Operators of small observation-class underwater vehicles inspect moorings, recover instruments and attach lift lines. They need an electric manipulator arm with five functions: slew, shoulder elevation, elbow, wrist rotation and a gripping jaw. Their vehicles carry no hydraulics.

The arm must lift a load at full reach, and hold its position when power is cut. When power returns it must know where its joints are. Loads are taken by a handle or a 10 mm rope. The arm works in seawater, is knocked against structures, and is tested and demonstrated in air.

The vehicle's frame can hold the base from above and below and is drilled to suit the arm, for M8 bolts. Power and half-duplex RS485 arrive through an eight-pole micro circular connector with a 7/16-20 thread. A second such connector on the forearm must feed a tool with up to 2 A.

| Subject | Target or limit |
|---|---|
| Volume | 30 arms a year |
| Payload at full reach, in air | 16 kg |
| Load borne at rest, power off | 50 kg |
| Reach, slew axis to jaw tips | at least 600 mm |
| Stowed height above the base's underside | at most 520 mm |
| Height of the base's mounting bay | 120 mm |
| Mass in air | at most 16 kg |
| Slew, shoulder, elbow travel | at least 100° each, swept in 25 s with empty jaws |
| Wrist | endless, at least 10 N m |
| Jaw opening at the tips | at least 90 mm |
| Depth | 500 m |
| Supply | 24 V DC, 6 A, 150 W in all |
| Build cost | at most €15,000, with at most €3,000 of one-off tooling |

**Design reasoning**

**What the load asks of each joint**

The jaw tips lie 0.6 m from the shoulder, so 16 kg asks 16 × 9.81 × 0.6 = 94 N m. The arm's own weight adds about 27 N m. At the elbow, 0.29 m from the tips, load and forearm ask 50 N m. At rest, 50 kg brings the shoulder to about 320 N m with no power. I design the housings for 600 m, or 6.0 MPa, to leave a margin on depth.

**Cranks and locking screws, not geared joints**

A geared rotary joint would need a brake for 320 N m and a large rotary seal. On a 60 mm output shaft, 500 m of sea pushes with 14 kN. A 20 mm rod sees only 1.6 kN. So slew, shoulder and elbow are each a crank moved by a linear module. Its 12 × 2 trapezoidal screw has a lead angle of 3.3° against a friction angle of about 6°, so it locks itself.

An 85 mm stroke on a 49 mm crank gives 2 × asin(85/98) = 120°. The slew's 47.5 mm crank gives 127°. At 4 mm/s a sweep takes 21 s.

**One module, three times**

Three different actuators would mean three sets of bodies, seals and spares, so the cost limit decides for one. Its motor lies beside the screw; in line, its 87 mm would stretch the 255 mm module to more than the 310 mm upper arm.

At 4.4 A the motor gives 60 mN m. Through 86:1 at 0.7 efficiency and a 38:24 spur pair at 0.88, the screw gets 5.0 N m. At a friction of 0.10 that makes 5600 N.

| Axis | Weakest or worst place | Needs | Gives |
|---|---|---|---|
| Slew | 14.5 mm lever, vehicle listing 20° in air | about 50 N m | 81 N m |
| Shoulder | 15° below level, 28.2 mm lever | 4200 N, about 5300 with friction | 5600 N |
| Elbow | stretched, 17.9 mm lever | 2800 N, about 5550 with friction and 600 m of sea | 5600 N |
| Wrist | any | 10 N m | 12 N m |
| Jaw rod | shut | closes and locks | 600 N, 785 briefly |

Needle thrust bearings good for 25 kN at rest take the screw's 11 kN under 50 kg.

**Fitting the modules into the height**

End to end, two modules would make an upper arm of over 500 mm and break the stowed height. They lie side by side between two cheeks, with trunnions on their round faces. The base carries its module by the flats instead. That makes it 107 mm high; the round faces would make it 132 mm, too high for the bay.

**Plastic plates between metal skins**

Polyethylene shrugs off knocks and seawater and is cheap to cut. What a knock on the bare forearm does to the locked screws must still be worked out. Alone it fails: the heavier-loaded trunnion stub carries 70% of the rod's 4200 N, and 2.95 kN on a 16 × 15 mm hole is 12 MPa, under which polyethylene creeps. So each 15 mm cheek lies between two 3 mm sheets, the outer of 316 and the inner of titanium grade 5. They take the overhung stub as a couple, 2.95 × 27.6/18 = 4.5 kN on the inner sheet. Under 50 kg the inner sheet sees an estimated 350 MPa, too much for 316, while this titanium yields at about 830 MPa. It also saves 0.4 kg. The stubs' steel flanges pass through the plastic to reach both; at the pivots, steel sleeves round the screws do. Windows save mass in the outer sheets. The base has one steel sheet on each plate and must be bolted to the vehicle at both decks.

**Rod pins that would bend**

The rods run 15 mm off the middle of a 60 mm fork. An 8 mm pin across the bare gap would see 6000 × 15 × 45/60 ÷ 50 = 1350 MPa. A clevis inside the fork holds the pin on both sides of the eye and brings this to about 460 MPa. Two collars do the same at the slew. Under 50 kg the shoulder's rod bears 11 kN, and its pin 460 × 11/6 = 840 MPa, but strain-hardened 316 bar yields at 690 MPa. So all three rod pins are of 17-4PH stainless steel, aged to H1025, which yields at 1000 MPa. At the slew, where 316 would leave little margin at a stall, that is 1000/690 = 1.45 times the strength. Main axles are 12 mm, and 16 mm at the slew, in polymer bushes wetted by the sea.

**A wrist that never stops turning**

A jaw motor beyond the wrist would need slip rings. Instead it stays in the dry forearm and moves a 10 mm push rod through the hollow wrist shaft, with a swivel between them. The shaft's taper roller bearing takes 491 mm² × 6.0 MPa plus 785 N, or 3.7 kN. The wrist motor has a power-off brake; the jaw's M6 screw locks itself.

The jaws pinch with only about 79 N at the tips. Friction can't hold 157 N, so their edges have a round notch, and the locked jaws close round the rope or handle. A straight rope would slip through, so lines need a loop or knot, which the buyer must still confirm.

**Water, current and leads**

Pressure housings are anodised 6061-T6. The forearm's 8 mm wall sees about 37 MPa at 600 m. The flat sides of module covers and rear cap bend more, and need their own sum before the pressure test. Polymer bushes separate the housings electrically, so each has its own zinc, as does the knuckle.

Each linear module's board counts screw turns into non-volatile memory. The screw can't be driven back, so the count holds without power. Magnetic sensors read the wrist and the jaw directly. Current limits of 3 × 1.6 + 1.2 = 6 A keep to the supply, less whatever a tool draws.

The vehicle's eight-pole lead brings 24 V on three poles, its return on three and RS485 on two. Leads run in a chain through the modules to the spare port. The 8 mm leads keep a bend radius of at least 28 mm. The elbow has no room for such a loop, so its lead is 6 mm thick and keeps 21 mm.

**Making thirty a year**

The tooling limit rules out moulds and castings. Housings are milled or turned from billet and bar, skins and jaws laser cut, plastic plates milled from sheet. Motors, bearings, seals, connectors and lead screws are bought.

**Order of assembly and service**

The modules are built and pressure tested first. The knuckle is pinned to the slew rod and closed between the decks. Then the shoulder module, one cheek, the elbow module, the forearm and the other cheek follow. The covers come last. A module of the upper arm comes out by its stubs, one rod pin and two plugs, once covers and cheek are off.

**Check against the brief**

| Target | Verdict |
|---|---|
| 30 a year | met: no process needs a larger batch |
| 16 kg at full reach | to be tested; the shoulder has about 300 N to spare, the elbow only 50 N at 600 m; whichever stalls needs a longer crank |
| 50 kg at rest | met by calculation: the shoulder's rod pin sees about 840 MPa and yields at 1000, the inner skin an estimated 350 and yields at about 830, the shoulder screw's M8 × 1 end 11,000 ÷ 39 = 280 and yields at 340 if normalised; the pin's steel is still to be tested with a zinc |
| Reach | met, 702 mm for 600 |
| Stowed height | met, 459 mm of 520 |
| Bay height | met, 107 mm of 120; the gap needs 13 mm of packing, not in the model yet |
| Mass 16 kg | missed, estimated at 17.5 kg |
| Travel | met: 127°, 120°, 120° |
| 25 s sweep | 21 s by calculation; to be tested at depth |
| Wrist | endless, met; 12 N m rated, to be tested against the shaft seal's drag at depth |
| Jaw opening | met, about 110 mm for 90 |
| 500 m | flat walls to be worked out, then to be tested |
| Supply | met by current limits, 144 W; a tool's 2 A comes off the joints' share |
| Power loss, position memory | met: locking screws, wrist brake, stored counts |
| Cost | not costed: parts, labour and fixtures must be quoted; the common module, sheet parts and absence of moulds serve it, but the titanium skins add to it, at a price still to be worked out |

To lose the other 1.5 kg, about 1.5 ÷ (1 − 4.4/8.0) = 3.3 kg more of the steel parts would have to become titanium: nearly all but the rods, pins and wrist shaft, at a price still to be worked out. The model below doesn't have this saving. Or can the buyer's vehicles carry 17.5 kg? The rod pins' steel pits sooner in seawater than 316, so they are examined at every service. The zincs can also charge this steel with hydrogen and make it brittle, so a pin must be tested in seawater, joined to a zinc and under the load of 50 kg. With a full load the joints slow to about a quarter of their speed. The motor bridges may run 65 to 80 K above their housings, which must be measured in air; if too hot, they need a better path to the cover. The uncoated boards depend on dry housings, so a coating must be added.

design.py (build123d, millimetres) builds the pieces and their assembly, and ends with product, the parts list, where each made piece names the folder of its shop programs. Its other words: bodies: what moves as one, the first standing still; joins: how the copies of a body hold; joints: a tree, each at 0 in the pose drawn; loops: pins that close a linkage; couples: gears, screws, belts and cables; cables: drawn only; order: each copy with the way it comes from, and how far; show: about six seconds of the product at work; stands: false if it is held, hung or bolted down; mounted: what a wall, door or bench holds; carries: the load of its use; yearly: how many are made in a year; spec: the ratings, loads, sizes and flows of such a product; drives: what moves each axis; tools: tool points with their payload. Part 1 of 4:

FILE: design.py
"""Five-function electric manipulator for an observation-class ROV: slew, elevation, elbow, wrist and jaw."""

import functools
import math

from build123d import *


# ---- Axes
SLEW_TRAVEL, SHOULDER_TRAVEL, ELBOW_TRAVEL, JAW_STROKE = 127, 120, 120, 18
SLEW_POSE, SHOULDER_POSE, ELBOW_POSE = 4, 100, 135  # from square to the base, above level, folded
SHOULDER_TOP = 105
SHOULDER = (102, 8)  # ahead of the slew axis, above the middle of the base
ARM_LENGTH = 310
WRIST_OFFSET = 66
SLEW_SEAT, SHOULDER_SEAT, ELBOW_SEAT = (220, -2), (217, 38), (100.5, -40.5)  # trunnions of the three linear modules
SLEW_CRANK, SHOULDER_CRANK, ELBOW_CRANK = (47.5, 75.5), (49, 132.5), (49.5, 0)  # radius, angle

# ---- Threads and fits
PITCH = {2: 0.4, 3: 0.5, 4: 0.7, 5: 0.8, 6: 1, 8: 1.25}
CLEAR = {2: 2.4, 3: 3.4, 4: 4.5, 5: 5.5, 6: 6.6}
PLAY = 0.05  # running fits, taken off the shaft
LEAD = 0.5  # lead-in chamfers
DOWEL_SLOT = (3.4, 3.02)  # of two 3 mm dowels, one locates a piece, and the other clocks it in a slot that points at the first
KNURL = 0.09  # how much a knurled insert is larger than its hole in polyethylene

# ---- Section of the linear module
MODULE_R, MODULE_W, ROD_OFFSET = 41, 55, 15

# ---- Frame: polyethylene plates, each stiffened by a stainless truss
PLATE_T, TRUSS_T, TRUSS_INSET, PLATE_EDGE = 15, 3, 2, 1
DECK_T = PLATE_T + TRUSS_T
FLANGE_T, BUSH_FLANGE, END_PLAY = 7, 1, 0.1
STUB_HEAD_D, STUB_THREAD, STUB_D, STUB_TIP, STUB_HEX, STUB_SCREW_X = 16, 12, 10, 7.5, 10, 14
STUB_BOSS, STUB_FOOT, STUB_LAND = (22, 10, 4.5), 3.5, (17.5, 1)  # the boss's middle, ears and blends; how far its foot stands out; the land that meets the bush
PIVOT_NUT_D, PIVOT_FLANGE_D, PIVOT_SCREW_R, PIVOT_SLOT = 24, 46, 18, (22, 8.5, 3)
PIVOT_HUB, PIVOT_SLEEVE_D, SEAT_PLAY = 4, 7, 0.1  # how far a flange's hub enters the plate; the steel sleeves round its screws; play round hubs and bosses
AXLE_D, AXLE_THREAD, AXLE_END, PIVOT_BUSH_D = 12, 8, 10.5, 14
SLEW_AXLE_D, SLEW_BUSH_D = 16, 18  # it bears the whole arm's tilt as well as the slew rod
PIN_D, PIN_HEAD, COLLAR_D, EYE_W = 8, (12, 1.5), 15, 12
PIN_PLAY, COLLAR_PRESS = 0.02, 0.04  # the rod pins are ground to g6, so that their seats hold them straight
# The clevis: x runs from the pin into its tail; the rod's shank comes no nearer to the tail than the flank's angle and offset allow
CLEVIS_R, CLEVIS_BRIDGE, CLEVIS_BACK, CLEVIS_FLANK, CLEVIS_SCREW, CLEVIS_SET_SCREW_AT = 7.5, (13.5, 31), 13.8, (21, 11.2), (24, -7), 5
CLEVIS_RELIEF = (9, 17.5)  # its boss is cut back, where the lead to the forearm passes
CLIP_AT, CLIP_REACH, CLIP_BAND, LEAD_D = (17.5, 8), 10, (10, 1), 8  # the lead's clip: its screw on the clevis's flank, from there to the lead, its band
SHOULDER_CLEVIS_ANGLE, ELBOW_CLEVIS_ANGLE = 247, 180

# ---- Base
BASE_GAP = MODULE_W + 2 * (BUSH_FLANGE + END_PLAY + FLANGE_T)
BASE_MID = DECK_T + BASE_GAP / 2
BASE_END, BASE_BACK, BASE_FRONT, BASE_STEP, BASE_NOSE_R, BASE_COVE_R = 260, 49, -88, 151, 29, 46
WALL_T, LONG_WALL_START, WALL_WINDOW_H, WALL_NUT_Y, WALL_NUT_D = 12, 22, 55, 25, 8
LONG_WALL_SCREWS, SHORT_WALL_SCREWS, WALL_SCREW_IN, WALL_SCREW_DEPTH = (32, 137, 243), (166, 246), 7, 20
LONG_WALL_WINDOWS, SHORT_WALL_WINDOWS = ((42, 128), (146, 234)), ((175, 237),)
WALL_SCREWS = [(x, BASE_BACK - WALL_SCREW_IN) for x in LONG_WALL_SCREWS] + [(x, BASE_FRONT + WALL_SCREW_IN) for x in SHORT_WALL_SCREWS]
MOUNT_HOLES = ((56, -5.5), (187, -2), (206, -60))  # the first keeps 8.3 from the upper truss's diagonal, so that a 16 mm washer lies flat on its nut
MOUNT_HOLE_D, WALL_INSERT_D = 9, 8
MOUNT_NUT, MOUNT_PAD_R = (16, PLATE_T, 18), 20  # its knurled body, its length and its square flange; the lower truss's pad under it
BASE_WINDOWS = (
    ((13, 32), (29, 32), (78, -15), (20, -15)),
    ((47, 32), (84.5, -6), (122, 32)),
    ((89, -15), (105, -15), (160, -67), (168, -67), (213, -3), (138.5, 34)),
    ((166, 33), (221, 7), (234, 33)),
    ((226, 0), (241, -48), (247, -48), (247, 32), (242, 32)),
    ((175, -72), (237, -72), (221, -19), (214, -19)),
)
TRUSS_RIM, TRUSS_HUB_R = 14, 20

# ---- Knuckle
FORK_IN, FORK_T = 30, 10  # half the gap between the side plates of knuckle and elbow, and their thickness
BLOCK_H, BLOCK_SLOT, BLOCK_FRONT, BLOCK_WEB, BLOCK_REAR, LUG_R = 55, 37, 46, 26, -10, 10.5
KNUCKLE_H, BOSS_R, SHORT_PLATE_START = 66, 15, 27
SLEW_LUG_R, SLEW_LUG_ROOT = 12, (22, 10)  # the slew pin's lugs rise to the side plates' height: x of their neck, y from which they rise
KNUCKLE_SCREWS = ((36, -19), (36, 0), (36, 19))
KNUCKLE_TAIL_SCREWS = ((0, -23), (0, 23))
HORN_THROAT = ((72, 12, 8), (58, 12, 7), (58, 24, 8))  # corners and their radii, between the horn and the shoulder's boss
STRUT_EDGE = ((73.5, 34.5, 7), (84, 23, 7))  # the short plate lies nearer to the shoulder's rod, and a strut behind the cheek ties its horn to the boss
KNUCKLE_DOWELS, HOLLOW_DOWEL = KNUCKLE_SCREWS[::2], (10, 9)  # round the outer screws, they take the shoulder's moment off them

# ---- Upper arm: x along it, y to its rear, z across
ARM_IN = MODULE_R + END_PLAY + FLANGE_T
ARM_OUT = ARM_IN + PLATE_T
CHEEK_END_R, CHEEK_SEAT_R, CHEEK_COVE_R = 29, 16.5, 298
ARM_PIVOTS = (((0, 0), 47), ((ARM_LENGTH, 0), 107))  # place, and the angle of the first of three screws
ARM_WINDOWS = (
    ((28, -3), (96, -32), (96, 30), (28, 30)),
    ((106, -32), (184, 21.5), (106, 29)),
    ((136, -24.5), (216, -31), (216, 30)),
    ((226, -30), (283, -30), (283, 7), (226, 29)),
)
INNER_WINDOWS = (((28, -17), (68, -28), (68, -8), (28, -6)), ((222, -4), (278, -4), (278, 12), (222, 21)))  # clear of both rods' lines of force
COVER_FLAT, COVER_DROP, COVER_DEPTH, COVER_WALL, COVER_CAVITY, COVER_CAVITY_R = 32, 21, 72, 4, 42, 16
POCKET_WALL, POCKET_FLOOR, POCKET_R, POCKET_FILLET = 45.5, 8, 6.5, 3
GROOVE_R, GROOVE_DEPTH, GROOVE_PITCH, GROOVE_RUN_OUT = 6, 0.8, 12, (4, 1)
COVER_SEAT, COVER_SCREW_Z, COVER_SPOT_D, INSERT_HOLE, INSERT_SINK = 6.5, ARM_IN + PLATE_T / 2, 10, (5, 11), 1.5
# Each cover: its side of the arm, a crest or hollow and the next bend (x, y, radius, negative for a hollow; x where the curve turns over, radius), end lines, notch, pockets, grooves, screws
FRONT = dict(side=-1, first=(90, -87.5, 240), second=(120, 780), notch=(237, COVER_CAVITY - 0.5), screws=(-4, 132, 262),
             limit=((-10, -11), (-21, -23), (-4, -63), (26, -100), (244, -100), (303, -40, 40), (324, -31), (324, -10), (100, -30)),
             pockets=(((7, -20), (7, -58), (37, -110), (85, -110), (85, -30)), ((96, -20), (96, -110), (171, -110), (171, -10)),
                      ((182, -10), (182, -110), (224, -110), (291, -42), (291, -10))),
             grooves=((10, 0, 94, 9), (148, -9, 220, 14)))
REAR = dict(side=1, first=(125, 76.5, -200), second=(170, -250), notch=(290, 20), screws=(82, 186, 276),
            limit=((316, 12), (324, 28), (280, 100), (78, 100), (62, 42, 20), (44, 24), (44, 0), (217, 30)),
            pockets=(((63, 10), (90, 110), (145, 110), (145, 10)), ((155, 10), (155, 110), (219, 110), (219, 20)),
                     ((228, 20), (228, 110), (265, 110), (293, 64), (293, 20))),
            grooves=((86, 0, 158, 9), (214, -9, 280, 0)))

# ---- Linear module: z along the rod from the trunnion, the motor toward -y
MODULE_REAR, MODULE_SEAM, MODULE_FACE, NOSE_END, NOSE_D = -71.3, -19, 85.5, 114, 48
CLOSED, STROKE, ROD_D, EYE_D, EYE_END, EYE_NECK, EYE_BUSH_D = 174, 85, 20, 18, 184, 159, 10
GLAND_START, GLAND_TAPER, GLAND_END, GLAND_D, GLAND_FLATS = 99, (116, 127), 153.5, 35, 40
GLAND_THREAD, GLAND_PILOT, GLAND_BUSH, SEAL_D, SEAL_AT, WIPER_AT = (30, 1.5), 34, (23, 30), 26, 136, 146
SEAT_D, SEAT_DEPTH, SEAT_SPOT = 12, 7, 18.5
PORT_X, PORT_Y, PORT_THREAD, VENT_Y, PLUG_THREAD = 17.5, -37.5, (11.11, 1.27), -47, (8, 1)  # ports 7/16-20 UNF for micro circular bulkheads
PORT_SPOT, HOUSING_ANODE = (24, 0.5), (14, 10, 7.5, 4)  # the connectors' seats; the anode on the vent plug, and the seat of its screw
PORT_AT = MODULE_FACE - PORT_SPOT[1]
COVER_SCREWS = [(i * 24.3, j * 29 - ROD_OFFSET) for i in (-1, 1) for j in (-1, 1)]
COVER_FLANGE, COVER_BEVEL, FLUTE_R = 14, (6.5, 12), 4.2
FLUTES = [(i * 25, j * 29.8 - ROD_OFFSET) for i in (-1, 1) for j in (-1, 1)]
CASE_R, CASE_FLOOR, FACE_RING_R, FACE_GROOVE = 21, -62, 23.3, (2, 1.15)  # gear case and its O-ring
GUIDE_D, GUIDE_KEY, ROD_SLOT = 22, (5, 12.6), (4, 2)  # the guide's bore and keyway; width and depth of the slots that clock the rod's eye
THRUST, NEEDLES_T = (10, 24, 5.75), 3  # needle thrust bearing, 25 kN at rest, for the 11 kN of 50 kg; of its width, the needles and their housing washer
SPIGOT, SPIGOT_SEAT, THRUST_RECESS = (26, 10), 17, (24.4, 3)  # the bulkhead's spigot and the depth of its bore in the body; the rear thrust bearing's seat
SCREW_BUSH, SHAFT_BUSH = (12, 12), (8, 4)  # outside and length: round the lead screw's journal, and round a 6 mm shaft
HOME, HOME_SWITCH, HOME_MAGNET = (17.3, 250), (4, 16), (3, 1.5)  # the home switch's radius and angle from the rod; diameter and length of it and of its magnet
BAY, BAY_END = (41, 28, 10.5), 70  # motor bay, with a lane for the looms on each side
MODULE_GEARS, GEAR_FACE, GEAR_W = (38, 24), -39, 8  # module 1
MOTOR_Y = -sum(MODULE_GEARS) / 2
MOTOR_D, MOTOR_L, MOTOR_PILOT, MOTOR_SHAFT, MOTOR_SCREW_R = 26, 87, 12, 6, 10
BULKHEAD_T, BULKHEAD_SCREW, BULKHEAD_DOWEL = 6, 12, (17.5, 0)
WIRE_NOTCH, BUS_LANE, MOTOR_LANE = (14, -23, 3.2), (17.6, -27.5), (17.2, -35.5)  # the bulkhead's notches: from x, from y, their corner; where the looms pass
SCREW_D, SCREW_LEAD, SCREW_START, SCREW_END, NUT_THREAD, NUT_AT, RING_AT, ROD_AT = 12, 2, -50.5, 112, (16, 1), 1, 6, 13
SCREW_KEY, SCREW_KEY_AT = (3, 10), GEAR_FACE + 5.8
SCREW_LOCKNUT_H, MAGNET_CAP = 8, (11, 7, 4)  # the encoder magnet's cap: diameter, height, thread
BOARD_T, STANDOFF_L, STANDOFFS = 1.6, 15, ((-16.5, -18), (16.5, -18))
GUARD_T, GUARD_R, GUARD_EDGE, GUARD_HOLE_D = 1.5, 15, -23, 17
GUARD_BOSS, GUARD_DOWEL, GUARD_PAD = (12, 4.5), (7, -45.6), 5.4  # round the outboard bush: diameter and length; a dowel's place, and the wall's width there
GUARD_AT = MODULE_SEAM - BULKHEAD_T - STANDOFF_L
BOARD_AT = GUARD_AT - GUARD_T - STANDOFF_L
DRIVE_BOARD, DRIVE_SOCKETS, SOCKET_H = (40, 70), ((-14.4, -27.5), (14.4, -27.5), (0, -44.5)), 9.8  # two bus sockets and the motor's, and their height with the plug in
HOME_SOCKET, HOME_SOCKET_H = (-9.3, -19.2), 6.3
DRIVE_BRIDGE, THERMAL_PAD = (-1, -30), (20, 4.5)  # the motor's bridge; side and free thickness of the pad that is squeezed behind it, between the board and the cover's floor

# ---- Forearm module: z along the wrist axis from the elbow, y up
HOUSING_D, HOUSING_Y, CAP_REAR, CAP_FLANGE, CAP_SEAM = 90, -12, -1, 58, 65
CONE, CONE_END_R, BOSS_D, HOUSING_END = (138, 163), 31.5, 64, 173
HOUSING_BORE, HOUSING_FLOOR, NOSE_BORE, PINION_POCKET = 74, 128, 46, (22, 150)
CAP_SPIGOT, CAP_CAVITY, CAP_FLOOR, CAP_UNDERSIDE = 10, (44, 33.8), 7, -52
CAP_LOFT = (36, 9, 26, 62)  # a hollow in the cavity's roof for the spare port's slack: diameter, y, from, to
CAP_LEDGE, CAP_CORNER, CAP_SCREW_R, CAP_SCREW_ANGLES = 1, 2.2, 41, (59, 121, 239, 301)
CAP_BEVEL = 3  # round the rear rim; it ends in the upper screws' seats, short of the rear block
CAP_SPOT, CAP_SCREW_DEPTH = (8.5, CAP_BEVEL), 13.5  # the screws' seats, which notch that bevel; their thread in the housing
CLAMP_SCREWS, CLAMP_SEAT, CLAMP_DEPTH, CLAMP_NUT_Y, CLAMP_NUT_D = (9, 49), 11, 21, 53, 11
TOP_BLOCK, TOP_PORT_Y, REAR_BLOCK, REAR_PORT_Z = (27, 64, 56), 45, (-24, -2, 30), -13
REAR_PORT_TILT, REAR_PORT_SPOT = 4, (23, 1)  # it leans away from the elbow's axle, so that its sleeve and plug come off past it
BLOCK_CREST, BLOCK_FOOT, BLOCK_SEAM = 16, 32, (1.5, 3)  # the seam under each connector block: width and depth
TOP_SEAM_Y = HOUSING_Y + HOUSING_D / 2 + LEAD
RELIEF, RELIEF_D, RELIEF_SEAT, RELIEF_TOP = (17, -41), 15, 146, 159
FOREARM_ANODE = (-RELIEF[0], RELIEF[1])  # in a seat like the relief valve's, on the far side
NOSE_SCREW_R, NOSE_FLANGE_END, NOSE_CAP_D, NOSE_NECK, NOSE_CAP = 28.5, 179, 50, (44, 192), (153, 197)
WRIST_BEARING, WRIST_BEARINGS_AT, WRIST_SEAL = (20, 37, 9), (157, 175), (25, 35, 7)
TAPER_W, TAPER_RELIEF_D = 12, 34.4  # the front bearing is a taper roller, 17 kN at rest, for the 3.7 kN of sea and jaw; its cup is as wide as the rear bearing
SEAL_LEAD_IN, WRIST_MAGNET, WRIST_BRAKE = (22.5, 4), (26, 3), (20, 18)  # diameter and length of each
SEAL_BACKING, PINION_BUSH = 2, (10, 6)  # the wall against which the sea presses the seal; the bush that steadies the wrist motor's shaft
INNER_SPACER, OUTER_SPACER = (WRIST_BEARING[0] + 0.1, 23), (32, WRIST_BEARING[1] - 0.1)
WRIST_SHIM = (28, 0.5)  # beside the inner spacer; the taper roller's width is measured, and shims of 0.5 to 0.85 in all leave it 0.02 to 0.05 of end play
WRIST_HUB, WRIST_NECK, CIRCLIP_LUG = 28, (25.5, 3), 5.5  # the wheel's hub; its neck, which runs 1.2 inside the lugs of the DIN 472 circlip; their height
WRIST_GEARS, WRIST_GEAR_AT, WRIST_GEAR_W, SHAFT_START, WRIST_KEY = (40, 18), 138, 10, 131, 4  # module 1
WRIST_MOTOR_Y = -sum(WRIST_GEARS) / 2
WRIST_MOTOR, JAW_MOTOR = (32, 95, 18, 8, 13), (22, 55, 12, 4, 8.5)  # diameter, length, pilot, shaft, screw circle radius
CHASSIS_T, JAW_PLATE_AT, POST_X, POST_D, CHASSIS_TOP, BOARD_EAR_X = 6, 77, 19, 6, 14, 11
FRONT_PLATE_AT = HOUSING_FLOOR - CHASSIS_T
CHASSIS_SCREWS = [(i * 29, HOUSING_Y + j * 9) for i in (-1, 1) for j in (-1, 1)]
SPINDLE_D, SPINDLE_END, SPINDLE_COLLAR, SPINDLE_TANG = 6, 112, (18, 3), (2, 3.5)  # the jaw's M6 spindle; the tang that turns it and takes no thrust: width and length
SPINDLE_THRUST, SPINDLE_POCKET, JAW_FLANGE = (6, 19, 4), 19.6, (31, 24, 4)  # needle thrust bearing, 15 kN at rest, for the 3.6 kN of 50 kg
SPINDLE_SEAT = JAW_PLATE_AT + CHASSIS_T - SHAFT_BUSH[1]
COLLAR_AT = SPINDLE_SEAT - SPINDLE_THRUST[2] - SPINDLE_COLLAR[1]
SPINDLE_START = COLLAR_AT - SPINDLE_THRUST[2]
JAW_BOSS_AT = SPINDLE_START - END_PLAY
JAW_MOTOR_AT = JAW_BOSS_AT - JAW_FLANGE[2]
YOKE, YOKE_AT, SWIVEL, JAW_NUT = (49, 25, 9), 94, (10, 20, 6), (31, 22, 10)
SWIVEL_WASHER_T, ROD_COLLAR_D, YOKE_MAGNET, YOKE_MAGNET_X = 1.5, 18, (4, 2), -12
YOKE_SCREWS = [(i * 12, j * 8) for i in (-1, 1) for j in (-1, 1)]
PUSH_ROD_D, PUSH_ROD_START, PUSH_ROD_BUSH, PUSH_ROD_SEAL = 10, YOKE_AT + 0.5, (12, 10), (16, 5)
FOREARM_BOARD = (32, 26, 131.5)  # width, from, to
INPUT_SOCKET, SPARE_SOCKET, MOTOR_SOCKET = 27, 64, (11.5, 47)  # their mouths; the motors' face outward under the board

# ---- Gripper, on the same axes
WRIST_FLANGE_D, WRIST_FLANGE_AT, WRIST_FLANGE_T, CARRIER_T, CARRIER_SCREW_R, CARRIER_PILOT = 70, 198, 5, 3, 26, 20
CARRIER_AT = WRIST_FLANGE_AT + WRIST_FLANGE_T
JAW_PIVOT, JAW_BARREL, JAW_SPACERS, CROSS_PIN = (214, 23), (234.5, 12.5), ((228.5, 25), (266.5, 13)), (213, 9)  # along, out
JAW_IN, JAW_T, JAW_TIP, JAW_HEEL, ROPE_AT, ROPE_D, TOOTH_PITCH = 16, 3, 283, 217.5, 240, 10, 3
JAW_TOOL_HOLES = ((249, 18), (249, 4), (276.5, 4))
CARRIER_LUG = (10, JAW_IN - BUSH_FLANGE - END_PLAY, 6.5)  # inner face, outer face, radius
JAW_PIN_D, JAW_SPACER_D, BARREL_D, BARREL_JOURNAL, JAW_BUSH_D, PIVOT_CAP_D = 5, 7, 11, 5, 7, 11
CROSSHEAD_W, CROSSHEAD_T, LINK_EYE = 28, 10, (4, 8, 5)
ROD_FLATS, ROD_POCKET, ROD_BOLT_HOLE = (8, 2.8), (11, 2), 6.2  # the push rod's end: across and along its flats; their pocket's length and corners; for its M6 screw
ROD_POCKET_DEPTH = ROD_FLATS[1] - 0.3  # the rod seats with its end alone, and the flats' shoulders stand clear

DOWN = (Align.CENTER, Align.CENTER, Align.MAX)
UP = (Align.CENTER, Align.CENTER, Align.MIN)


# ---- Features
def polar(radius, angle, centre=(0, 0)):
    return centre[0] + radius * math.cos(math.radians(angle)), centre[1] + radius * math.sin(math.radians(angle))


def facing(point, way):
    """A place whose z points out of the face."""
    return Plane(point, z_dir=way).location


def on_level(z, points, way=1):
    return Locations(*[facing((x, y, z), (0, 0, way)) for x, y in points])


def hole(d, depth, lead=0):
    Cylinder(d / 2, depth, align=DOWN, mode=Mode.SUBTRACT)
    if lead:
        Cone(d / 2, d / 2 + lead, lead, align=DOWN, mode=Mode.SUBTRACT)


def tapped(d, depth, pitch=None):
    """A blind thread, drilled three pitches deeper."""
    pitch = pitch or PITCH[d]
    hole(d, depth)
    hole(core_d(d, pitch), depth + 3 * pitch)


def drilled(d, depth):
    """Ends in the point of a 118 degree drill."""
    add(revolve(half_section((0, 0), (d / 2, 0), (d / 2, -depth), (0, -depth - 0.3 * d)), Axis.Z, mode=Mode.PRIVATE), mode=Mode.SUBTRACT)


def core_d(d, pitch):
    return round((d - pitch) * 20) / 20


def sunk(d, depth):
    """For a countersunk screw, ISO 10642."""
    hole(CLEAR[d], depth, 1.13 * d - CLEAR[d] / 2)


def rounded(points):
    """A polygon; a third number rounds that corner."""
    area = sum(a[0] * b[1] - a[1] * b[0] for a, b in zip(points, (*points[1:], points[0])))
    with BuildSketch() as sketch:
        Polygon(*[p[:2] for p in (points if area > 0 else points[::-1])], align=None)
        for x, y, radius in (p for p in points if len(p) == 3):
            fillet(sketch.vertices().sort_by_distance((x, y, 0))[0], radius)
    return sketch.sketch


def round_corners(sketch, radius):
    """Windows and pockets as a cutter of that radius leaves them."""
    return Sketch([Face(face.outer_wire().offset_2d(-radius).offset_2d(radius)) for face in sketch.faces()])


def half_section(*points):
    """(radius, z) corners of a turned piece."""
    return Plane.XZ * rounded(points)


def at_level(z, sketch):
    return Plane.XY.offset(z) * sketch


def gear_outline(teeth):
    """Involute spur teeth, module 1, 20 degrees, 0.08 backlash, with a tooth on +x."""
    pitch_r, angle = teeth / 2, math.radians(20)
    base_r, root_r, tip_r = pitch_r * math.cos(angle), pitch_r - 1.25, pitch_r + 1
    involute = lambda a: math.tan(a) - a
    half = lambda r: math.degrees((math.pi / 2 - 0.08) / teeth + involute(angle) - involute(math.acos(min(base_r / r, 1))))
    start_r = max(base_r, root_r + 0.3)
    foot = half(start_r) + math.degrees(0.2 / root_r)
    with BuildSketch() as sketch:
        with BuildLine():
            for k in range(teeth):
                middle = 360 * k / teeth
                for side in (-1, 1):
                    Line(polar(root_r, middle + side * foot), polar(start_r, middle + side * half(start_r)))
                    ThreePointArc(*[polar(r, middle + side * half(r)) for r in (start_r, pitch_r + 0.1, tip_r)])
                RadiusArc(polar(tip_r, middle - half(tip_r)), polar(tip_r, middle + half(tip_r)), -tip_r)
                Line(polar(root_r, middle + foot), polar(root_r, middle + 360 / teeth - foot))
        make_face()
    return sketch.sketch


def keyway(width, reach, z0, z1):
    """Through a bore, toward +x."""
    with Locations((0, 0, z0)):
        Box(reach, width, z1 - z0, align=(Align.MIN, Align.CENTER, Align.MIN), mode=Mode.SUBTRACT)


def dowel_slot(first, second):
    with BuildSketch() as sketch:
        with Locations(second):
            SlotOverall(*DOWEL_SLOT, rotation=math.degrees(math.atan2(second[1] - first[1], second[0] - first[0])))
    return sketch.sketch


def hex_socket(across, z, depth):
    with BuildSketch(Plane.XY.offset(z)) as socket:
        RegularPolygon(across / 2, 6, major_radius=False)
    extrude(socket.sketch, amount=-depth, mode=Mode.SUBTRACT)


# ---- Pivots, common to base and upper arm
def pivot_screws(centre, angle):
    return [polar(PIVOT_SCREW_R, angle + 120 * k, centre) for k in range(3)]


def stub_screws(centre):
    return [(centre[0] + side * STUB_SCREW_X, centre[1]) for side in (-1, 1)]


SLEW_SCREWS, ARM_PIVOT_SCREWS = pivot_screws((0, 0), 0), [p for pivot in ARM_PIVOTS for p in pivot_screws(*pivot)]
BASE_SCREWS = SLEW_SCREWS + stub_screws(SLEW_SEAT)
ARM_SCREWS = ARM_PIVOT_SCREWS + stub_screws(SHOULDER_SEAT) + stub_screws(ELBOW_SEAT)


def pivot_flange(axle_d, backing):
    """z = 0 is the plate's inner face; backing is the thickness of an inner truss on it. Its screws draw it on steel sleeves against the outer truss."""
    r, hub, bore = PIVOT_FLANGE_D / 2, PIVOT_NUT_D / 2, axle_d / 2
    with BuildPart() as flange:
        revolve(half_section((bore, LEAD - FLANGE_T), (bore + LEAD, -FLANGE_T), (r - LEAD, -FLANGE_T), (r, LEAD - FLANGE_T), (r, -backing - LEAD), (r - LEAD, -backing), (hub, -backing),
                             (hub, PIVOT_HUB - LEAD), (hub - LEAD, PIVOT_HUB), (bore + LEAD, PIVOT_HUB), (bore, PIVOT_HUB - LEAD)), Axis.Z)
        with on_level(-backing, SLEW_SCREWS):
            hole(4, FLANGE_T)
    return flange.part


def make_pivot_flange():
    return pivot_flange(AXLE_D, TRUSS_T)


def make_slew_flange():
    return pivot_flange(SLEW_AXLE_D, 0)


def make_pivot_nut():
    r, bore, (length, width, depth) = PIVOT_NUT_D / 2, AXLE_THREAD / 2, PIVOT_SLOT
    with BuildPart() as nut:
        revolve(half_section((bore, PIVOT_HUB), (r - LEAD, PIVOT_HUB), (r, PIVOT_HUB + LEAD), (r, DECK_T - 0.3), (r - 0.3, DECK_T), (bore, DECK_T)), Axis.Z)
        with BuildSketch(Plane.XY.offset(DECK_T)):
            SlotOverall(length, width)
        extrude(amount=-depth, mode=Mode.SUBTRACT)
    return nut.part


SLEW_AXLE_HALF, ARM_AXLE_HALF = BASE_GAP / 2 + PIVOT_HUB, ARM_IN + PIVOT_HUB


def axle(d, half):
    r, end, thread, relief = (d - PLAY) / 2, half + AXLE_END, AXLE_THREAD / 2, 3.1
    side = [(r, half - LEAD), (r - LEAD, half), (relief, half), (relief, half + 2.65), (thread, half + 2.65), (thread, end - 1), (thread - 1, end), (0, end)]
    with BuildPart() as part:
        revolve(half_section(*[(x, -z) for x, z in side[::-1]], *side), Axis.Z)
    return part.part


def make_slew_axle():
    return axle(SLEW_AXLE_D, SLEW_AXLE_HALF)


def make_arm_axle():
    return axle(AXLE_D, ARM_AXLE_HALF)


def boss_outline(grow=0):
    middle, ear, blend = STUB_BOSS
    with BuildSketch() as sketch:
        SlotCenterToCenter(2 * STUB_SCREW_X, ear + 2 * grow)
        Circle(middle / 2 + grow)
        fillet([v for v in sketch.vertices() if abs(v.X) < STUB_SCREW_X - 1], blend)
    return sketch.sketch


def boss_pockets(seats):
    with BuildSketch() as sketch:
        with Locations(*seats):
            add(boss_outline(SEAT_PLAY))
    return sketch.sketch


def stub_flange(backing):
    """Its boss passes through the plate, guides the stub's head and is screwed hard against the outer truss; only its land meets the module's bush."""
    land, step = STUB_LAND
    with BuildPart() as flange:
        extrude(at_level(-backing, boss_outline()), amount=PLATE_T + backing)
        extrude(at_level(step - FLANGE_T, boss_outline(STUB_FOOT)), amount=FLANGE_T - step - backing)
        with Locations((0, 0, -FLANGE_T)):
            Cylinder(land / 2, step, align=UP)
        with on_level(PLATE_T, [(0, 0)]):
            hole(STUB_HEAD_D, PLATE_T, LEAD)
            hole(STUB_THREAD, PLATE_T + FLANGE_T)
        with on_level(PLATE_T, stub_screws((0, 0))):
            tapped(4, 14.5)
    return flange.part


def make_stub_flange():
    return stub_flange(TRUSS_T)


def make_slew_stub_flange():
    return stub_flange(0)


def make_stub():
    head, thread, tip, end = (STUB_HEAD_D - PLAY) / 2, STUB_THREAD / 2, (STUB_D - PLAY) / 2, -FLANGE_T - STUB_TIP
    with BuildPart() as stub:
        revolve(half_section((0, end), (tip - LEAD, end), (tip, end + LEAD), (tip, 0.2 - FLANGE_T), (thread - 0.7, 0.2 - FLANGE_T), (thread, 0.9 - FLANGE_T), (thread, -1.6), (thread - 0.75, -1.6),
                             (thread - 0.75, 0), (head - LEAD, 0), (head, LEAD), (head, DECK_T - LEAD), (head - LEAD, DECK_T), (0, DECK_T)), Axis.Z)
        hex_socket(STUB_HEX, DECK_T, 7)
        with on_level(DECK_T, [(0, 0)]):
            hole(STUB_HEX, 9)
    return stub.part


def make_slew_pin():
    with BuildPart() as pin:
        Cylinder((PIN_D - PIN_PLAY) / 2, KNUCKLE_H)
        chamfer(pin.edges().filter_by(GeomType.CIRCLE), LEAD)
    return pin.part


def make_arm_pin():
    """A set screw in the clevis holds it."""
    r, half, head, top = (PIN_D - PIN_PLAY) / 2, FORK_IN + FORK_T, PIN_HEAD[0] / 2, -FORK_IN - FORK_T - PIN_HEAD[1]
    with BuildPart() as pin:
        revolve(half_section((0, top), (head - LEAD, top), (head, top + LEAD), (head, -half), (r, -half), (r, half - LEAD), (r - LEAD, half), (0, half)), Axis.Z)
    return pin.part


def sleeve_section(bore, outside, length, edge=0.3):
    a, b = bore / 2, outside / 2
    return half_section((a, edge), (a + edge, 0), (b - edge, 0), (b, edge), (b, length - edge), (b - edge, length), (a + edge, length), (a, length - edge))


SLEW_COLLAR_L, SLEW_LUG_T = (BLOCK_SLOT - EYE_W) / 2 - END_PLAY, (KNUCKLE_H - BLOCK_SLOT) / 2


def make_slew_collar():
    """Pressed through the knuckle's lug until it is flush; over half its length is held, so that it supports the pin right beside the rod's eye."""
    r = (COLLAR_D + COLLAR_PRESS) / 2
    with BuildPart() as collar:
        revolve(Pos(0, 0, -SLEW_LUG_T) * sleeve_section(PIN_D, 2 * r, SLEW_LUG_T + SLEW_COLLAR_L), Axis.Z)
        with Locations(facing((r, 0, SLEW_COLLAR_L / 2), (1, 0, 0))):
            hole(4, r)
    return collar.part


def on_flank(along, aside):
    return polar(aside, CLEVIS_FLANK[0] - 90, polar(along, CLEVIS_FLANK[0]))


CLIP_SEAT = Plane((*on_flank(CLIP_AT[0], CLEVIS_FLANK[1]), CLIP_AT[1]), x_dir=(*polar(1, CLEVIS_FLANK[0]), 0), z_dir=(*polar(1, CLEVIS_FLANK[0] + 90), 0)).location


def make_clevis():
    """Spans the fork of shoulder or elbow and bridges the rod's eye, so that the pin is held on both sides of it."""
    (angle, offset), (floor, end) = CLEVIS_FLANK, CLEVIS_BRIDGE
    tip = (end, end * math.tan(math.radians(angle)) - offset / math.cos(math.radians(angle)))
    with BuildPart() as clevis:
        with BuildSketch():
            add(rounded((on_flank(CLEVIS_R, 0), (*on_flank(CLEVIS_R, offset), 6.2), (*tip, 1.5), (end, -CLEVIS_BACK, 8), (6, -CLEVIS_BACK, 8), polar(CLEVIS_R, 227))))
            Circle(CLEVIS_R)
        extrude(amount=FORK_IN, both=True)
        with Locations((floor, 0, -ROD_OFFSET)):
            Box(end, 2 * end, EYE_W + 4 * END_PLAY, align=(Align.MAX, Align.CENTER, Align.CENTER), mode=Mode.SUBTRACT)
        with Locations((CLEVIS_RELIEF[0], 0, CLEVIS_RELIEF[1])):
            Box(end, 2 * end, FORK_IN, align=(Align.MAX, Align.CENTER, Align.MIN), mode=Mode.SUBTRACT)
        for side, boss_end in ((-1, FORK_IN), (1, CLEVIS_RELIEF[1])):
            with on_level(side * boss_end, [(0, 0)], side):
                hole(PIN_D, boss_end, LEAD)
            with on_level(side * FORK_IN, [CLEVIS_SCREW], side):
                tapped(4, 7.5)
        with Locations(facing((0, CLEVIS_R, CLEVIS_SET_SCREW_AT), (0, 1, 0))):
            hole(4, CLEVIS_R)
        with Locations(CLIP_SEAT):
            hole(4, CLEVIS_BACK)
    return clevis.part


def clevis_screw(pin, angle):
    return tuple((Pos(*pin) * Rot(0, 0, angle) * Pos(*CLEVIS_SCREW)).position)[:2]


# ---- Base
def base_outline(inset=0):
    nose, back, end, front, step = BASE_NOSE_R - inset, BASE_BACK - inset, BASE_END - inset, BASE_FRONT + inset, BASE_STEP + inset
    slant = nose * math.sqrt(2)
    return rounded(((-nose - slant, -nose, nose), (step, -nose, BASE_COVE_R + inset), (step, front, 5 - inset), (end, front, 5 - inset), (end, back, 5 - inset), (back - slant, back, 8 - inset)))


def deck_holes(z, pivots, seats):
    with on_level(z, pivots):
        hole(PIVOT_NUT_D + 2 * SEAT_PLAY, z)
    with on_level(z, seats):
        hole(STUB_HEAD_D + 2 * SEAT_PLAY, z)


def plate_seats(pivots, sleeves, seats):
    """In a polyethylene plate, for the steel that passes through it."""
    with on_level(PLATE_T, pivots):
        hole(PIVOT_NUT_D + SEAT_PLAY, PLATE_T)
    with on_level(PLATE_T, sleeves):
        hole(PIVOT_SLEEVE_D, PLATE_T)
    extrude(boss_pockets(seats), amount=PLATE_T, mode=Mode.SUBTRACT)


def base_plate(inner):
    """inner: 1 or -1, the face from which the mounting nuts go in."""
    with BuildPart() as plate:
        extrude(base_outline(), amount=PLATE_T)
        chamfer(plate.edges().filter_by(Plane.XY), PLATE_EDGE)
        plate_seats([(0, 0)], SLEW_SCREWS, [SLEW_SEAT])
        with on_level(PLATE_T, WALL_SCREWS):
            hole(CLEAR[4], PLATE_T)
        with on_level(PLATE_T * (inner > 0), MOUNT_HOLES, inner):
            hole(*MOUNT_NUT[:2], LEAD)
    return plate.part


def make_bottom_plate():
    return base_plate(1)


def make_top_plate():
    return base_plate(-1)


def truss(outline, windows, pivots, seats, screws, outer):
    """outer: 1 or -1, the face that is countersunk."""
    with BuildPart() as part:
        extrude(outline, amount=TRUSS_T)
        extrude(windows, amount=TRUSS_T, both=True, mode=Mode.SUBTRACT)
        deck_holes(TRUSS_T, pivots, seats)
        with on_level(TRUSS_T * (outer > 0), screws, outer):
            sunk(4, TRUSS_T)
    return part.part


def base_truss(outer, pads=()):
    """pads: where it runs under a mounting nut, which clamps it to the vehicle's frame."""
    with BuildSketch() as windows:
        for corners in BASE_WINDOWS:
            add(rounded(corners))
        Circle(BASE_NOSE_R + 1, mode=Mode.SUBTRACT)
        with Locations(SLEW_SEAT):
            Circle(TRUSS_HUB_R + 1, mode=Mode.SUBTRACT)
        with Locations((BASE_STEP - BASE_COVE_R, -BASE_NOSE_R - BASE_COVE_R)):
            Circle(BASE_COVE_R + TRUSS_RIM, mode=Mode.SUBTRACT)
        for pad in pads:
            with Locations(pad):
                Circle(MOUNT_PAD_R, mode=Mode.SUBTRACT)
    with BuildSketch() as openings:
        add(round_corners(Sketch([face for face in windows.faces() if face.area > 100]), 1.5))
        for pad in pads:
            with Locations(pad):
                Circle(MOUNT_HOLE_D / 2)
    return truss(base_outline(TRUSS_INSET), openings.sketch, [(0, 0)], [SLEW_SEAT], BASE_SCREWS + WALL_SCREWS, outer)


def make_top_truss():
    return base_truss(1)


def make_bottom_truss():
    return base_truss(-1, MOUNT_HOLES)


def wall_windows(spans):
    with BuildSketch() as sketch:
        for x0, x1 in spans:
            with Locations(((x0 + x1) / 2, 0)):
                RectangleRounded(x1 - x0, WALL_WINDOW_H, 9)
    return sketch.sketch


def wall(start, windows, screws, inserts=()):
    """Lies with its outer face at z = 0; the deck screws go into cross dowels."""
    with BuildPart() as part:
        with BuildSketch():
            with Locations(((start + BASE_END) / 2, 0)):
                Rectangle(BASE_END - start, BASE_GAP)
            add(wall_windows(windows), mode=Mode.SUBTRACT)
        extrude(amount=WALL_T)
        chamfer([edge for face in part.faces().filter_by(Plane.XY) for rim in face.inner_wires() for edge in rim.edges()], PLATE_EDGE)
        with on_level(WALL_T, [(x, side * WALL_NUT_Y) for x in screws for side in (-1, 1)]):
            hole(WALL_NUT_D, WALL_T)
        for x in inserts:
            with on_level(WALL_T, [(x, 0)]):
                hole(WALL_INSERT_D, WALL_T)
        with Locations(*[facing((x, side * BASE_GAP / 2, WALL_SCREW_IN), (0, side, 0)) for x in screws for side in (-1, 1)]):
            hole(CLEAR[4], WALL_SCREW_DEPTH)
    return part.part


def make_long_wall():
    return wall(LONG_WALL_START, LONG_WALL_WINDOWS, LONG_WALL_SCREWS)


def make_short_wall():
    return wall(BASE_STEP, SHORT_WALL_WINDOWS, SHORT_WALL_SCREWS, SHORT_WALL_SCREWS)


# ---- Knuckle
SLEW_PIN = polar(*SLEW_CRANK)
HORN_PIN = polar(*SHOULDER_CRANK, SHOULDER)
HORN_SCREW = clevis_screw(HORN_PIN, SHOULDER_CLEVIS_ANGLE)
DOWEL_SEAT = (HOLLOW_DOWEL[1] + 1) / 2


def make_knuckle_block():
    top, (neck, root) = BLOCK_H / 2, SLEW_LUG_ROOT
    with BuildPart() as block:
        with BuildSketch() as plan:
            add(rounded(((BLOCK_REAR, -FORK_IN), (BLOCK_FRONT, -FORK_IN), (BLOCK_FRONT, FORK_IN), (neck, FORK_IN, 4.4), polar(SLEW_LUG_R, -7, SLEW_PIN), polar(SLEW_LUG_R, 158, SLEW_PIN), (-17, 8, 20), (-17, -20, 10))))
            with Locations(SLEW_PIN):
                Circle(SLEW_LUG_R)
        extrude(amount=top, both=True)
        with BuildSketch():
            add(plan.sketch)
            Circle(PIVOT_FLANGE_D / 2 + 1, mode=Mode.SUBTRACT)
            with Locations((0, root)):
                Rectangle(3 * BLOCK_FRONT, 2 * BLOCK_FRONT, align=(Align.CENTER, Align.MAX), mode=Mode.SUBTRACT)
        extrude(amount=KNUCKLE_H / 2, both=True)
        with Locations((BLOCK_WEB, 0, 0)):
            Box(60, 130, BLOCK_SLOT, align=(Align.MAX, Align.CENTER, Align.CENTER), mode=Mode.SUBTRACT)
        for side in (-1, 1):
            with on_level(side * top, [(0, 0)], side):
                hole(SLEW_BUSH_D, top, LEAD)
            with on_level(side * KNUCKLE_H / 2, [SLEW_PIN], side):
                hole(COLLAR_D, top, LEAD)
            with Locations(*[facing((x, side * FORK_IN, z), (0, side, 0)) for x, z in KNUCKLE_SCREWS]):
                tapped(6, 17)
            with Locations(*[facing((x, side * FORK_IN, z), (0, side, 0)) for x, z in KNUCKLE_DOWELS]):
                hole(HOLLOW_DOWEL[0], DOWEL_SEAT, LEAD)
        with Locations(*[facing((x, -FORK_IN, z), (0, -1, 0)) for x, z in KNUCKLE_TAIL_SCREWS]):
            tapped(4, 12)
        with Locations(facing((BLOCK_FRONT, 0, 0), (1, 0, 0))):
            tapped(5, 12)
    return block.part


def horn_window():
    return rounded(HORN_THROAT + STRUT_EDGE)


def knuckle_plate(start, outer, tail_screws=(), strut=False):
    """With a strut, the throat under the horn is a window; without, it is open, and the lead passes through it."""
    half, (sx, sy) = KNUCKLE_H / 2, SHOULDER
    tangent = SHOULDER_CRANK[1] - 90 + math.degrees(math.asin((BOSS_R - LUG_R) / SHOULDER_CRANK[0]))
    to_horn = (polar(BOSS_R, tangent, SHOULDER), polar(LUG_R, tangent, HORN_PIN)) if strut else ((sx, sy + BOSS_R), (84, sy + BOSS_R, 12), *HORN_THROAT, polar(LUG_R, -45, HORN_PIN))
    with BuildPart() as plate:
        with BuildSketch():
            add(rounded(((start, -half, 2), (48, -half, 12), (82, sy - BOSS_R, 20), (sx, sy - BOSS_R), *to_horn, polar(LUG_R, 135, HORN_PIN), (41, half, 12), (start, half, 2))))
            with Locations(SHOULDER):
                Circle(BOSS_R)
            with Locations(HORN_PIN):
                Circle(LUG_R)
            if strut:
                add(horn_window(), mode=Mode.SUBTRACT)
        extrude(amount=FORK_T)
        with on_level(FORK_T * (outer > 0), [SHOULDER], outer):
            hole(PIVOT_BUSH_D, FORK_T, LEAD)
        with on_level(FORK_T * (outer > 0), [HORN_PIN], outer):
            hole(PIN_D, FORK_T, LEAD)
        with on_level(FORK_T * (outer > 0), KNUCKLE_SCREWS, outer):
            sunk(6, FORK_T)
        with on_level(FORK_T * (outer < 0), KNUCKLE_DOWELS, -outer):
            hole(HOLLOW_DOWEL[0], DOWEL_SEAT, LEAD)
        for point in (HORN_SCREW, *tail_screws):
            with on_level(FORK_T * (outer > 0), [point], outer):
                sunk(4, FORK_T)
    return plate.part


def make_long_knuckle_plate():
    return knuckle_plate(BLOCK_REAR, 1, KNUCKLE_TAIL_SCREWS)


def make_short_knuckle_plate():
    return knuckle_plate(SHORT_PLATE_START, -1, strut=True)


# ---- Upper arm
@functools.cache
def arm_outline(grow=0):
    """Round ends and two round seats, joined in turn by a straight and a hollow edge."""
    rounds = [(Vector(0, 0), CHEEK_END_R), (Vector(ELBOW_SEAT), CHEEK_SEAT_R), (Vector(ARM_LENGTH, 0), CHEEK_END_R), (Vector(SHOULDER_SEAT), CHEEK_SEAT_R)]
    ends = []
    with BuildSketch() as sketch:
        with BuildLine():
            for k, ((a, ra), (b, rb)) in enumerate(zip(rounds, rounds[1:] + rounds[:1])):
                way, far = (b - a).normalized(), (b - a).length
                if k % 2:
                    da, db = ra + CHEEK_COVE_R, rb + CHEEK_COVE_R
                    centre = a + way.rotate(Axis.Z, -math.degrees(math.acos((da**2 + far**2 - db**2) / (2 * da * far)))) * da
                    ends.append((a + (centre - a).normalized() * (ra + grow), b + (centre - b).normalized() * (rb + grow)))
                    RadiusArc(*ends[-1], CHEEK_COVE_R - grow)
                else:
                    out = way.rotate(Axis.Z, -math.degrees(math.acos((ra - rb) / far)))
                    ends.append((a + out * (ra + grow), b + out * (rb + grow)))
                    Line(*ends[-1])
            for k, (centre, radius), out in zip(range(4), rounds, ((-1, 0), (0, -1), (1, 0), (0, 1))):
                ThreePointArc(ends[k - 1][1], centre + Vector(out) * (radius + grow), ends[k][0])
        make_face()
    return sketch.sketch


def cheek_edge(x, side):
    """y of the cheek's front (-1) or rear (1) edge."""
    hits = [p.Y for edge in arm_outline().edges() for p in edge.find_intersection_points(Edge.make_line((x, -99), (x, 99)))]
    return round(side * max(side * y for y in hits), 2)


COVER_FIXINGS = [(x, cheek_edge(x, cover["side"]), cover["side"]) for cover in (FRONT, REAR) for x in cover["screws"]]


def make_cheek():
    with BuildPart() as cheek:
        extrude(arm_outline(), amount=PLATE_T)
        chamfer(cheek.edges().filter_by(Plane.XY), PLATE_EDGE)
        plate_seats([p for p, _ in ARM_PIVOTS], ARM_PIVOT_SCREWS, [SHOULDER_SEAT, ELBOW_SEAT])
        with Locations(*[facing((x, y + 2 * side, PLATE_T / 2), (0, side, 0)) for x, y, side in COVER_FIXINGS]):
            hole(INSERT_HOLE[0], INSERT_HOLE[1] + 2)
    return cheek.part


def arm_windows():
    with BuildSketch() as windows:
        for corners in ARM_WINDOWS:
            add(rounded(corners))
        add(arm_outline(-TRUSS_RIM), mode=Mode.INTERSECT)
        with Locations(SHOULDER_SEAT, ELBOW_SEAT):
            Circle(TRUSS_RIM, mode=Mode.SUBTRACT)
    return round_corners(windows.sketch, 2)


def arm_truss(outer):
    return truss(arm_outline(-TRUSS_INSET), arm_windows(), [p for p, _ in ARM_PIVOTS], [SHOULDER_SEAT, ELBOW_SEAT], ARM_SCREWS, outer)


def inner_windows():
    with BuildSketch() as windows:
        for corners in INNER_WINDOWS:
            add(round_corners(rounded(corners), 5))
    return windows.sketch


def make_inner_truss():
    """With the outer truss it takes the stubs' overhung load to the pivots as a couple, and leaves the cheek between them unloaded.
    On the left it bears 4.6 kN at the rated load and 11.8 kN at 50 kg, so it is of titanium and solid between the seats: 130 and 350 MPa at its hollow edge"""
    with BuildPart() as part:
        with BuildSketch():
            add(arm_outline(-PLATE_EDGE))
            add(inner_windows(), mode=Mode.SUBTRACT)
            add(boss_pockets([SHOULDER_SEAT, ELBOW_SEAT]), mode=Mode.SUBTRACT)
            with Locations(*[p for p, _ in ARM_PIVOTS]):
                Circle(PIVOT_NUT_D / 2 + SEAT_PLAY, mode=Mode.SUBTRACT)
        extrude(amount=TRUSS_T)
        with on_level(TRUSS_T, ARM_PIVOT_SCREWS):
            hole(CLEAR[4], TRUSS_T)
    return part.part


def make_right_truss():
    return arm_truss(1)


def make_left_truss():
    return arm_truss(-1)


def cover_path(cover, start, end, lift=0):
    """The cover's crest from x = start to end: two tangent arcs, raised outward by lift."""
    (x1, y1, r1), (turn, r2), side = cover["first"], cover["second"], cover["side"]
    first = Vector(x1, y1 - side * r1)
    out = Vector((turn - x1) / r1, side * math.sqrt(1 - ((turn - x1) / r1) ** 2))
    second = first + out * (r1 + r2)

    def point(x):
        centre, radius = (first, r1) if x <= turn else (second, -r2)
        across = (x - centre.X) / radius
        return centre + Vector(across, side * math.sqrt(1 - across**2)) * (radius + lift)

    stations = [start, turn, end] if start < turn < end else [start, end]
    return Wire([Edge.make_three_point_arc(point(a), point((a + b) / 2), point(b)) for a, b in zip(stations, stations[1:])])


def across_path(path, side):
    """The plane square to the path's start, with y pointing out of the cover."""
    return Plane(path @ 0, x_dir=(0, 0, -side), z_dir=path % 0)


def cover_pockets(cover):
    with BuildSketch() as sketch:
        for corners in cover["pockets"]:
            add(rounded(corners))
        add(arm_outline(POCKET_FLOOR), mode=Mode.SUBTRACT)
    return round_corners(sketch.sketch, POCKET_R)

def cover_grooves(cover):
    """The centre lines of the five grooves on each side of the badge field; each runs out at both ends."""
    lines, (ahead, out) = [], GROOVE_RUN_OUT
    for x0, bow0, x1, bow1 in cover["grooves"]:
        for k in range(-2, 3):
            line = Pos(0, 0, k * GROOVE_PITCH) * cover_path(cover, x0 + bow0 * k * k / 4, x1 + bow1 * k * k / 4, GROOVE_R - GROOVE_DEPTH)
            ends = [Edge.make_tangent_arc(line @ t, (line % t) * way, line @ t + (line % t) * way * ahead + (line % t).rotate(Axis.Z, 90 * cover["side"]) * out) for t, way in ((0, -1), (1, 1))]
            lines.append(Wire([ends[0].reversed(), *line.edges(), ends[1]]))
    return lines


def cover_section():
    return rounded(((-ARM_OUT, -COVER_DEPTH), (ARM_OUT, -COVER_DEPTH), (ARM_OUT, -COVER_DROP, 3), (COVER_FLAT, 0, 12), (-COVER_FLAT, 0, 12), (-ARM_OUT, -COVER_DROP, 3)))


def cover_room():
    return rounded(((-COVER_CAVITY, -COVER_DEPTH - 1), (COVER_CAVITY, -COVER_DEPTH - 1), (COVER_CAVITY, -COVER_WALL, COVER_CAVITY_R), (-COVER_CAVITY, -COVER_WALL, COVER_CAVITY_R)))


def arm_cover(cover):
    side = cover["side"]
    span = [pick(p[0] for p in cover["limit"]) for pick in (min, max)]
    path = cover_path(cover, span[0] - 20, span[1] + 20)
    with BuildPart() as pockets:
        extrude(at_level(POCKET_WALL, cover_pockets(cover)), amount=ARM_OUT - POCKET_WALL + 5, dir=(0, 0, 1))
        fillet(pockets.edges().group_by(Axis.Z)[0], POCKET_FILLET)
        mirror(about=Plane.XY)
    with BuildPart() as part:
        sweep(across_path(path, side) * cover_section(), path)
        sweep(across_path(path, side) * cover_room(), path, mode=Mode.SUBTRACT)
        extrude(rounded(cover["limit"]), amount=ARM_OUT + 1, both=True, mode=Mode.INTERSECT)
        extrude(arm_outline(), amount=ARM_OUT + 1, both=True, mode=Mode.SUBTRACT)
        add(pockets.part, mode=Mode.SUBTRACT)
        with BuildSketch(Plane.XZ):
            with Locations((cover["notch"][0] + 75, 0)):
                RectangleRounded(150, 2 * COVER_CAVITY, cover["notch"][1])
        extrude(amount=110, both=True, mode=Mode.SUBTRACT)
        for line in cover_grooves(cover):
            with BuildSketch(across_path(line, side)):
                with Locations(Rot(0, 0, 90)):
                    Circle(GROOVE_R)
            sweep(path=line, mode=Mode.SUBTRACT)
        for x, y, way in COVER_FIXINGS:
            if way == side:
                with Locations(*[facing((x, y + side * (COVER_SEAT + COVER_DEPTH), z), (0, side, 0)) for z in (-COVER_SCREW_Z, COVER_SCREW_Z)]):
                    hole(COVER_SPOT_D, COVER_DEPTH)
                    hole(CLEAR[4], COVER_DEPTH + COVER_SEAT + 4)
    return part.part


def make_front_cover():
    return arm_cover(FRONT)


def make_rear_cover():
    return arm_cover(REAR)


# ---- Linear module
def module_section():
    with BuildSketch() as sketch:
        with Locations((0, -ROD_OFFSET)):
            Circle(MODULE_R)
            Rectangle(MODULE_W, 3 * MODULE_R, mode=Mode.INTERSECT)
    return sketch.sketch


def case_outline(radius):
    with BuildSketch() as sketch:
        with Locations((0, -ROD_OFFSET)):
            SlotCenterToCenter(2 * ROD_OFFSET, 2 * radius, rotation=90)
    return sketch.sketch


FLAT_SEATS = [facing((side * MODULE_W / 2, 0, 0), (side, 0, 0)) for side in (-1, 1)]
ROUND_SEATS = [facing((0, side * (MODULE_R - BUSH_FLANGE) - ROD_OFFSET, 0), (0, side, 0)) for side in (-1, 1)]
BULKHEAD_SCREWS = [(i * BULKHEAD_SCREW, j * BULKHEAD_SCREW) for i in (-1, 1) for j in (-1, 1)]
GUARD_DOWELS = [(side * GUARD_DOWEL[0], GUARD_DOWEL[1]) for side in (-1, 1)]
FRONT_THRUST_AT, REAR_THRUST_AT = MODULE_SEAM + SPIGOT[1], MODULE_SEAM - BULKHEAD_T + THRUST_RECESS[1]
HOME_MAGNET_SEAT = facing((*polar(GUIDE_D / 2 - 0.3 - HOME_MAGNET[1], HOME[1]), (RING_AT + ROD_AT) / 2), (*polar(1, HOME[1]), 0))
MOTOR_SCREWS = [polar(MOTOR_SCREW_R, 90 + 120 * k, (0, MOTOR_Y)) for k in range(3)]
PORTS = [(side * PORT_X, PORT_Y) for side in (-1, 1)]


def port_seats():
    """Spot faces for the connectors' O-rings, which run out at the flats."""
    with BuildSketch() as sketch:
        with Locations(*[(side * MODULE_W / 2, PORT_Y) for side in (-1, 1)]):
            SlotCenterToCenter(MODULE_W - 2 * PORT_X, PORT_SPOT[0])
    return sketch.sketch


def make_module_body():
    with BuildPart() as body:
        extrude(at_level(MODULE_SEAM, module_section()), amount=MODULE_FACE - MODULE_SEAM)
        chamfer(body.edges().group_by(Axis.Z)[-1], 1)
        with Locations((0, 0, MODULE_FACE)):
            Cylinder(NOSE_D / 2, NOSE_END - MODULE_FACE, align=UP)
        with on_level(NOSE_END, [(0, 0)]):
            hole(GLAND_PILOT, 6, LEAD)
            tapped(GLAND_THREAD[0], NOSE_END - GLAND_START + 1, GLAND_THREAD[1])
            hole(GUIDE_D, NOSE_END - MODULE_SEAM)
        with on_level(MODULE_SEAM, [(0, 0)], -1):
            hole(SPIGOT[0], SPIGOT_SEAT, LEAD)
        with on_level(MODULE_SEAM, [polar(*HOME)], -1):
            hole(HOME_SWITCH[0] + 0.1, ROD_AT - MODULE_SEAM)
        keyway(*GUIDE_KEY, MODULE_SEAM, NOSE_END)
        with BuildSketch(Plane.XY.offset(MODULE_SEAM)):
            with Locations((0, MOTOR_Y)):
                RectangleRounded(*BAY)
        extrude(amount=BAY_END - MODULE_SEAM, mode=Mode.SUBTRACT)
        extrude(at_level(PORT_AT, port_seats()), amount=PORT_SPOT[1], mode=Mode.SUBTRACT)
        with on_level(PORT_AT, PORTS):
            hole(PORT_THREAD[0], 12)
            hole(core_d(*PORT_THREAD), 22)
        with on_level(MODULE_FACE, [(0, VENT_Y)]):
            hole(PLUG_THREAD[0], 10)
            hole(core_d(*PLUG_THREAD), 22)
        with on_level(MODULE_SEAM, COVER_SCREWS, -1):
            tapped(3, 8)
        with on_level(MODULE_SEAM, BULKHEAD_SCREWS, -1):
            tapped(4, 11.5)
        with on_level(MODULE_SEAM, [BULKHEAD_DOWEL], -1):
            hole(3, 7)
        with Locations(*[seat * Pos(0, 0, 2) for seat in ROUND_SEATS]):
            hole(SEAT_SPOT, 2)
        with Locations(*FLAT_SEATS, *ROUND_SEATS):
            hole(SEAT_D, SEAT_DEPTH, LEAD)
    return body.part


def make_module_cover():
    with BuildPart() as cover:
        extrude(at_level(MODULE_REAR, module_section()), amount=MODULE_SEAM - MODULE_REAR)
        bevel = half_section((MODULE_R - COVER_BEVEL[0], MODULE_REAR), (MODULE_R + COVER_BEVEL[0], MODULE_REAR), (MODULE_R + COVER_BEVEL[0], MODULE_REAR + 2 * COVER_BEVEL[1]))
        revolve(Pos(0, -ROD_OFFSET) * bevel, Axis((0, -ROD_OFFSET, 0), (0, 0, 1)), mode=Mode.SUBTRACT)
        for side in (-1, 1):
            corners = ((MODULE_W / 2 - COVER_BEVEL[0], MODULE_REAR), (MODULE_W / 2, MODULE_REAR), (MODULE_W / 2, MODULE_REAR + COVER_BEVEL[1]))
            extrude(Plane.XZ * rounded([(side * x, z) for x, z in corners]), amount=2 * MODULE_R, both=True, mode=Mode.SUBTRACT)
        extrude(at_level(CASE_FLOOR, case_outline(CASE_R)), amount=MODULE_SEAM - CASE_FLOOR, mode=Mode.SUBTRACT)
        with BuildSketch(Plane.XY.offset(MODULE_SEAM)):
            add(case_outline(FACE_RING_R + FACE_GROOVE[0] / 2))
            add(case_outline(FACE_RING_R - FACE_GROOVE[0] / 2), mode=Mode.SUBTRACT)
        extrude(amount=-FACE_GROOVE[1], mode=Mode.SUBTRACT)
        with on_level(MODULE_REAR, FLUTES, -1):
            hole(2 * FLUTE_R, MODULE_SEAM - COVER_FLANGE - MODULE_REAR)
        with on_level(MODULE_SEAM, COVER_SCREWS):
            hole(CLEAR[3], COVER_FLANGE)
    return cover.part


def make_bulkhead():
    """Carries the gearmotor and centres the cover; its spigot holds the lead screw's bush, between the two thrust bearings. The looms are laid into its open notches with their plugs on."""
    rear, (floor, start, corner), spigot = MODULE_SEAM - BULKHEAD_T, WIRE_NOTCH, (SPIGOT[0] - PLAY) / 2
    with BuildPart() as plate:
        with BuildSketch(Plane.XY.offset(rear)):
            add(case_outline(CASE_R - 0.1))
            with Locations(*[(side * (floor + CASE_R), start - CASE_R) for side in (-1, 1)]):
                RectangleRounded(2 * CASE_R, 2 * CASE_R, corner, mode=Mode.SUBTRACT)
        extrude(amount=BULKHEAD_T)
        chamfer(plate.edges().group_by(Axis.Z)[0], LEAD)
        revolve(half_section((0, MODULE_SEAM), (spigot, MODULE_SEAM), (spigot, FRONT_THRUST_AT - LEAD), (spigot - LEAD, FRONT_THRUST_AT), (0, FRONT_THRUST_AT)), Axis.Z)
        with on_level(FRONT_THRUST_AT, [(0, 0)]):
            hole(SCREW_BUSH[0], FRONT_THRUST_AT - rear, 0.3)
        with on_level(rear, [(0, 0)], -1):
            hole(*THRUST_RECESS)
        for d, points in ((MOTOR_PILOT, [(0, MOTOR_Y)]), (CLEAR[4], BULKHEAD_SCREWS), (3, STANDOFFS + tuple(GUARD_DOWELS))):
            with on_level(rear, points, -1):
                hole(d, BULKHEAD_T)
        with on_level(MODULE_SEAM, [BULKHEAD_DOWEL]):
            hole(3, 4.3)
        with on_level(rear, MOTOR_SCREWS, -1):
            sunk(3, BULKHEAD_T)
    return plate.part
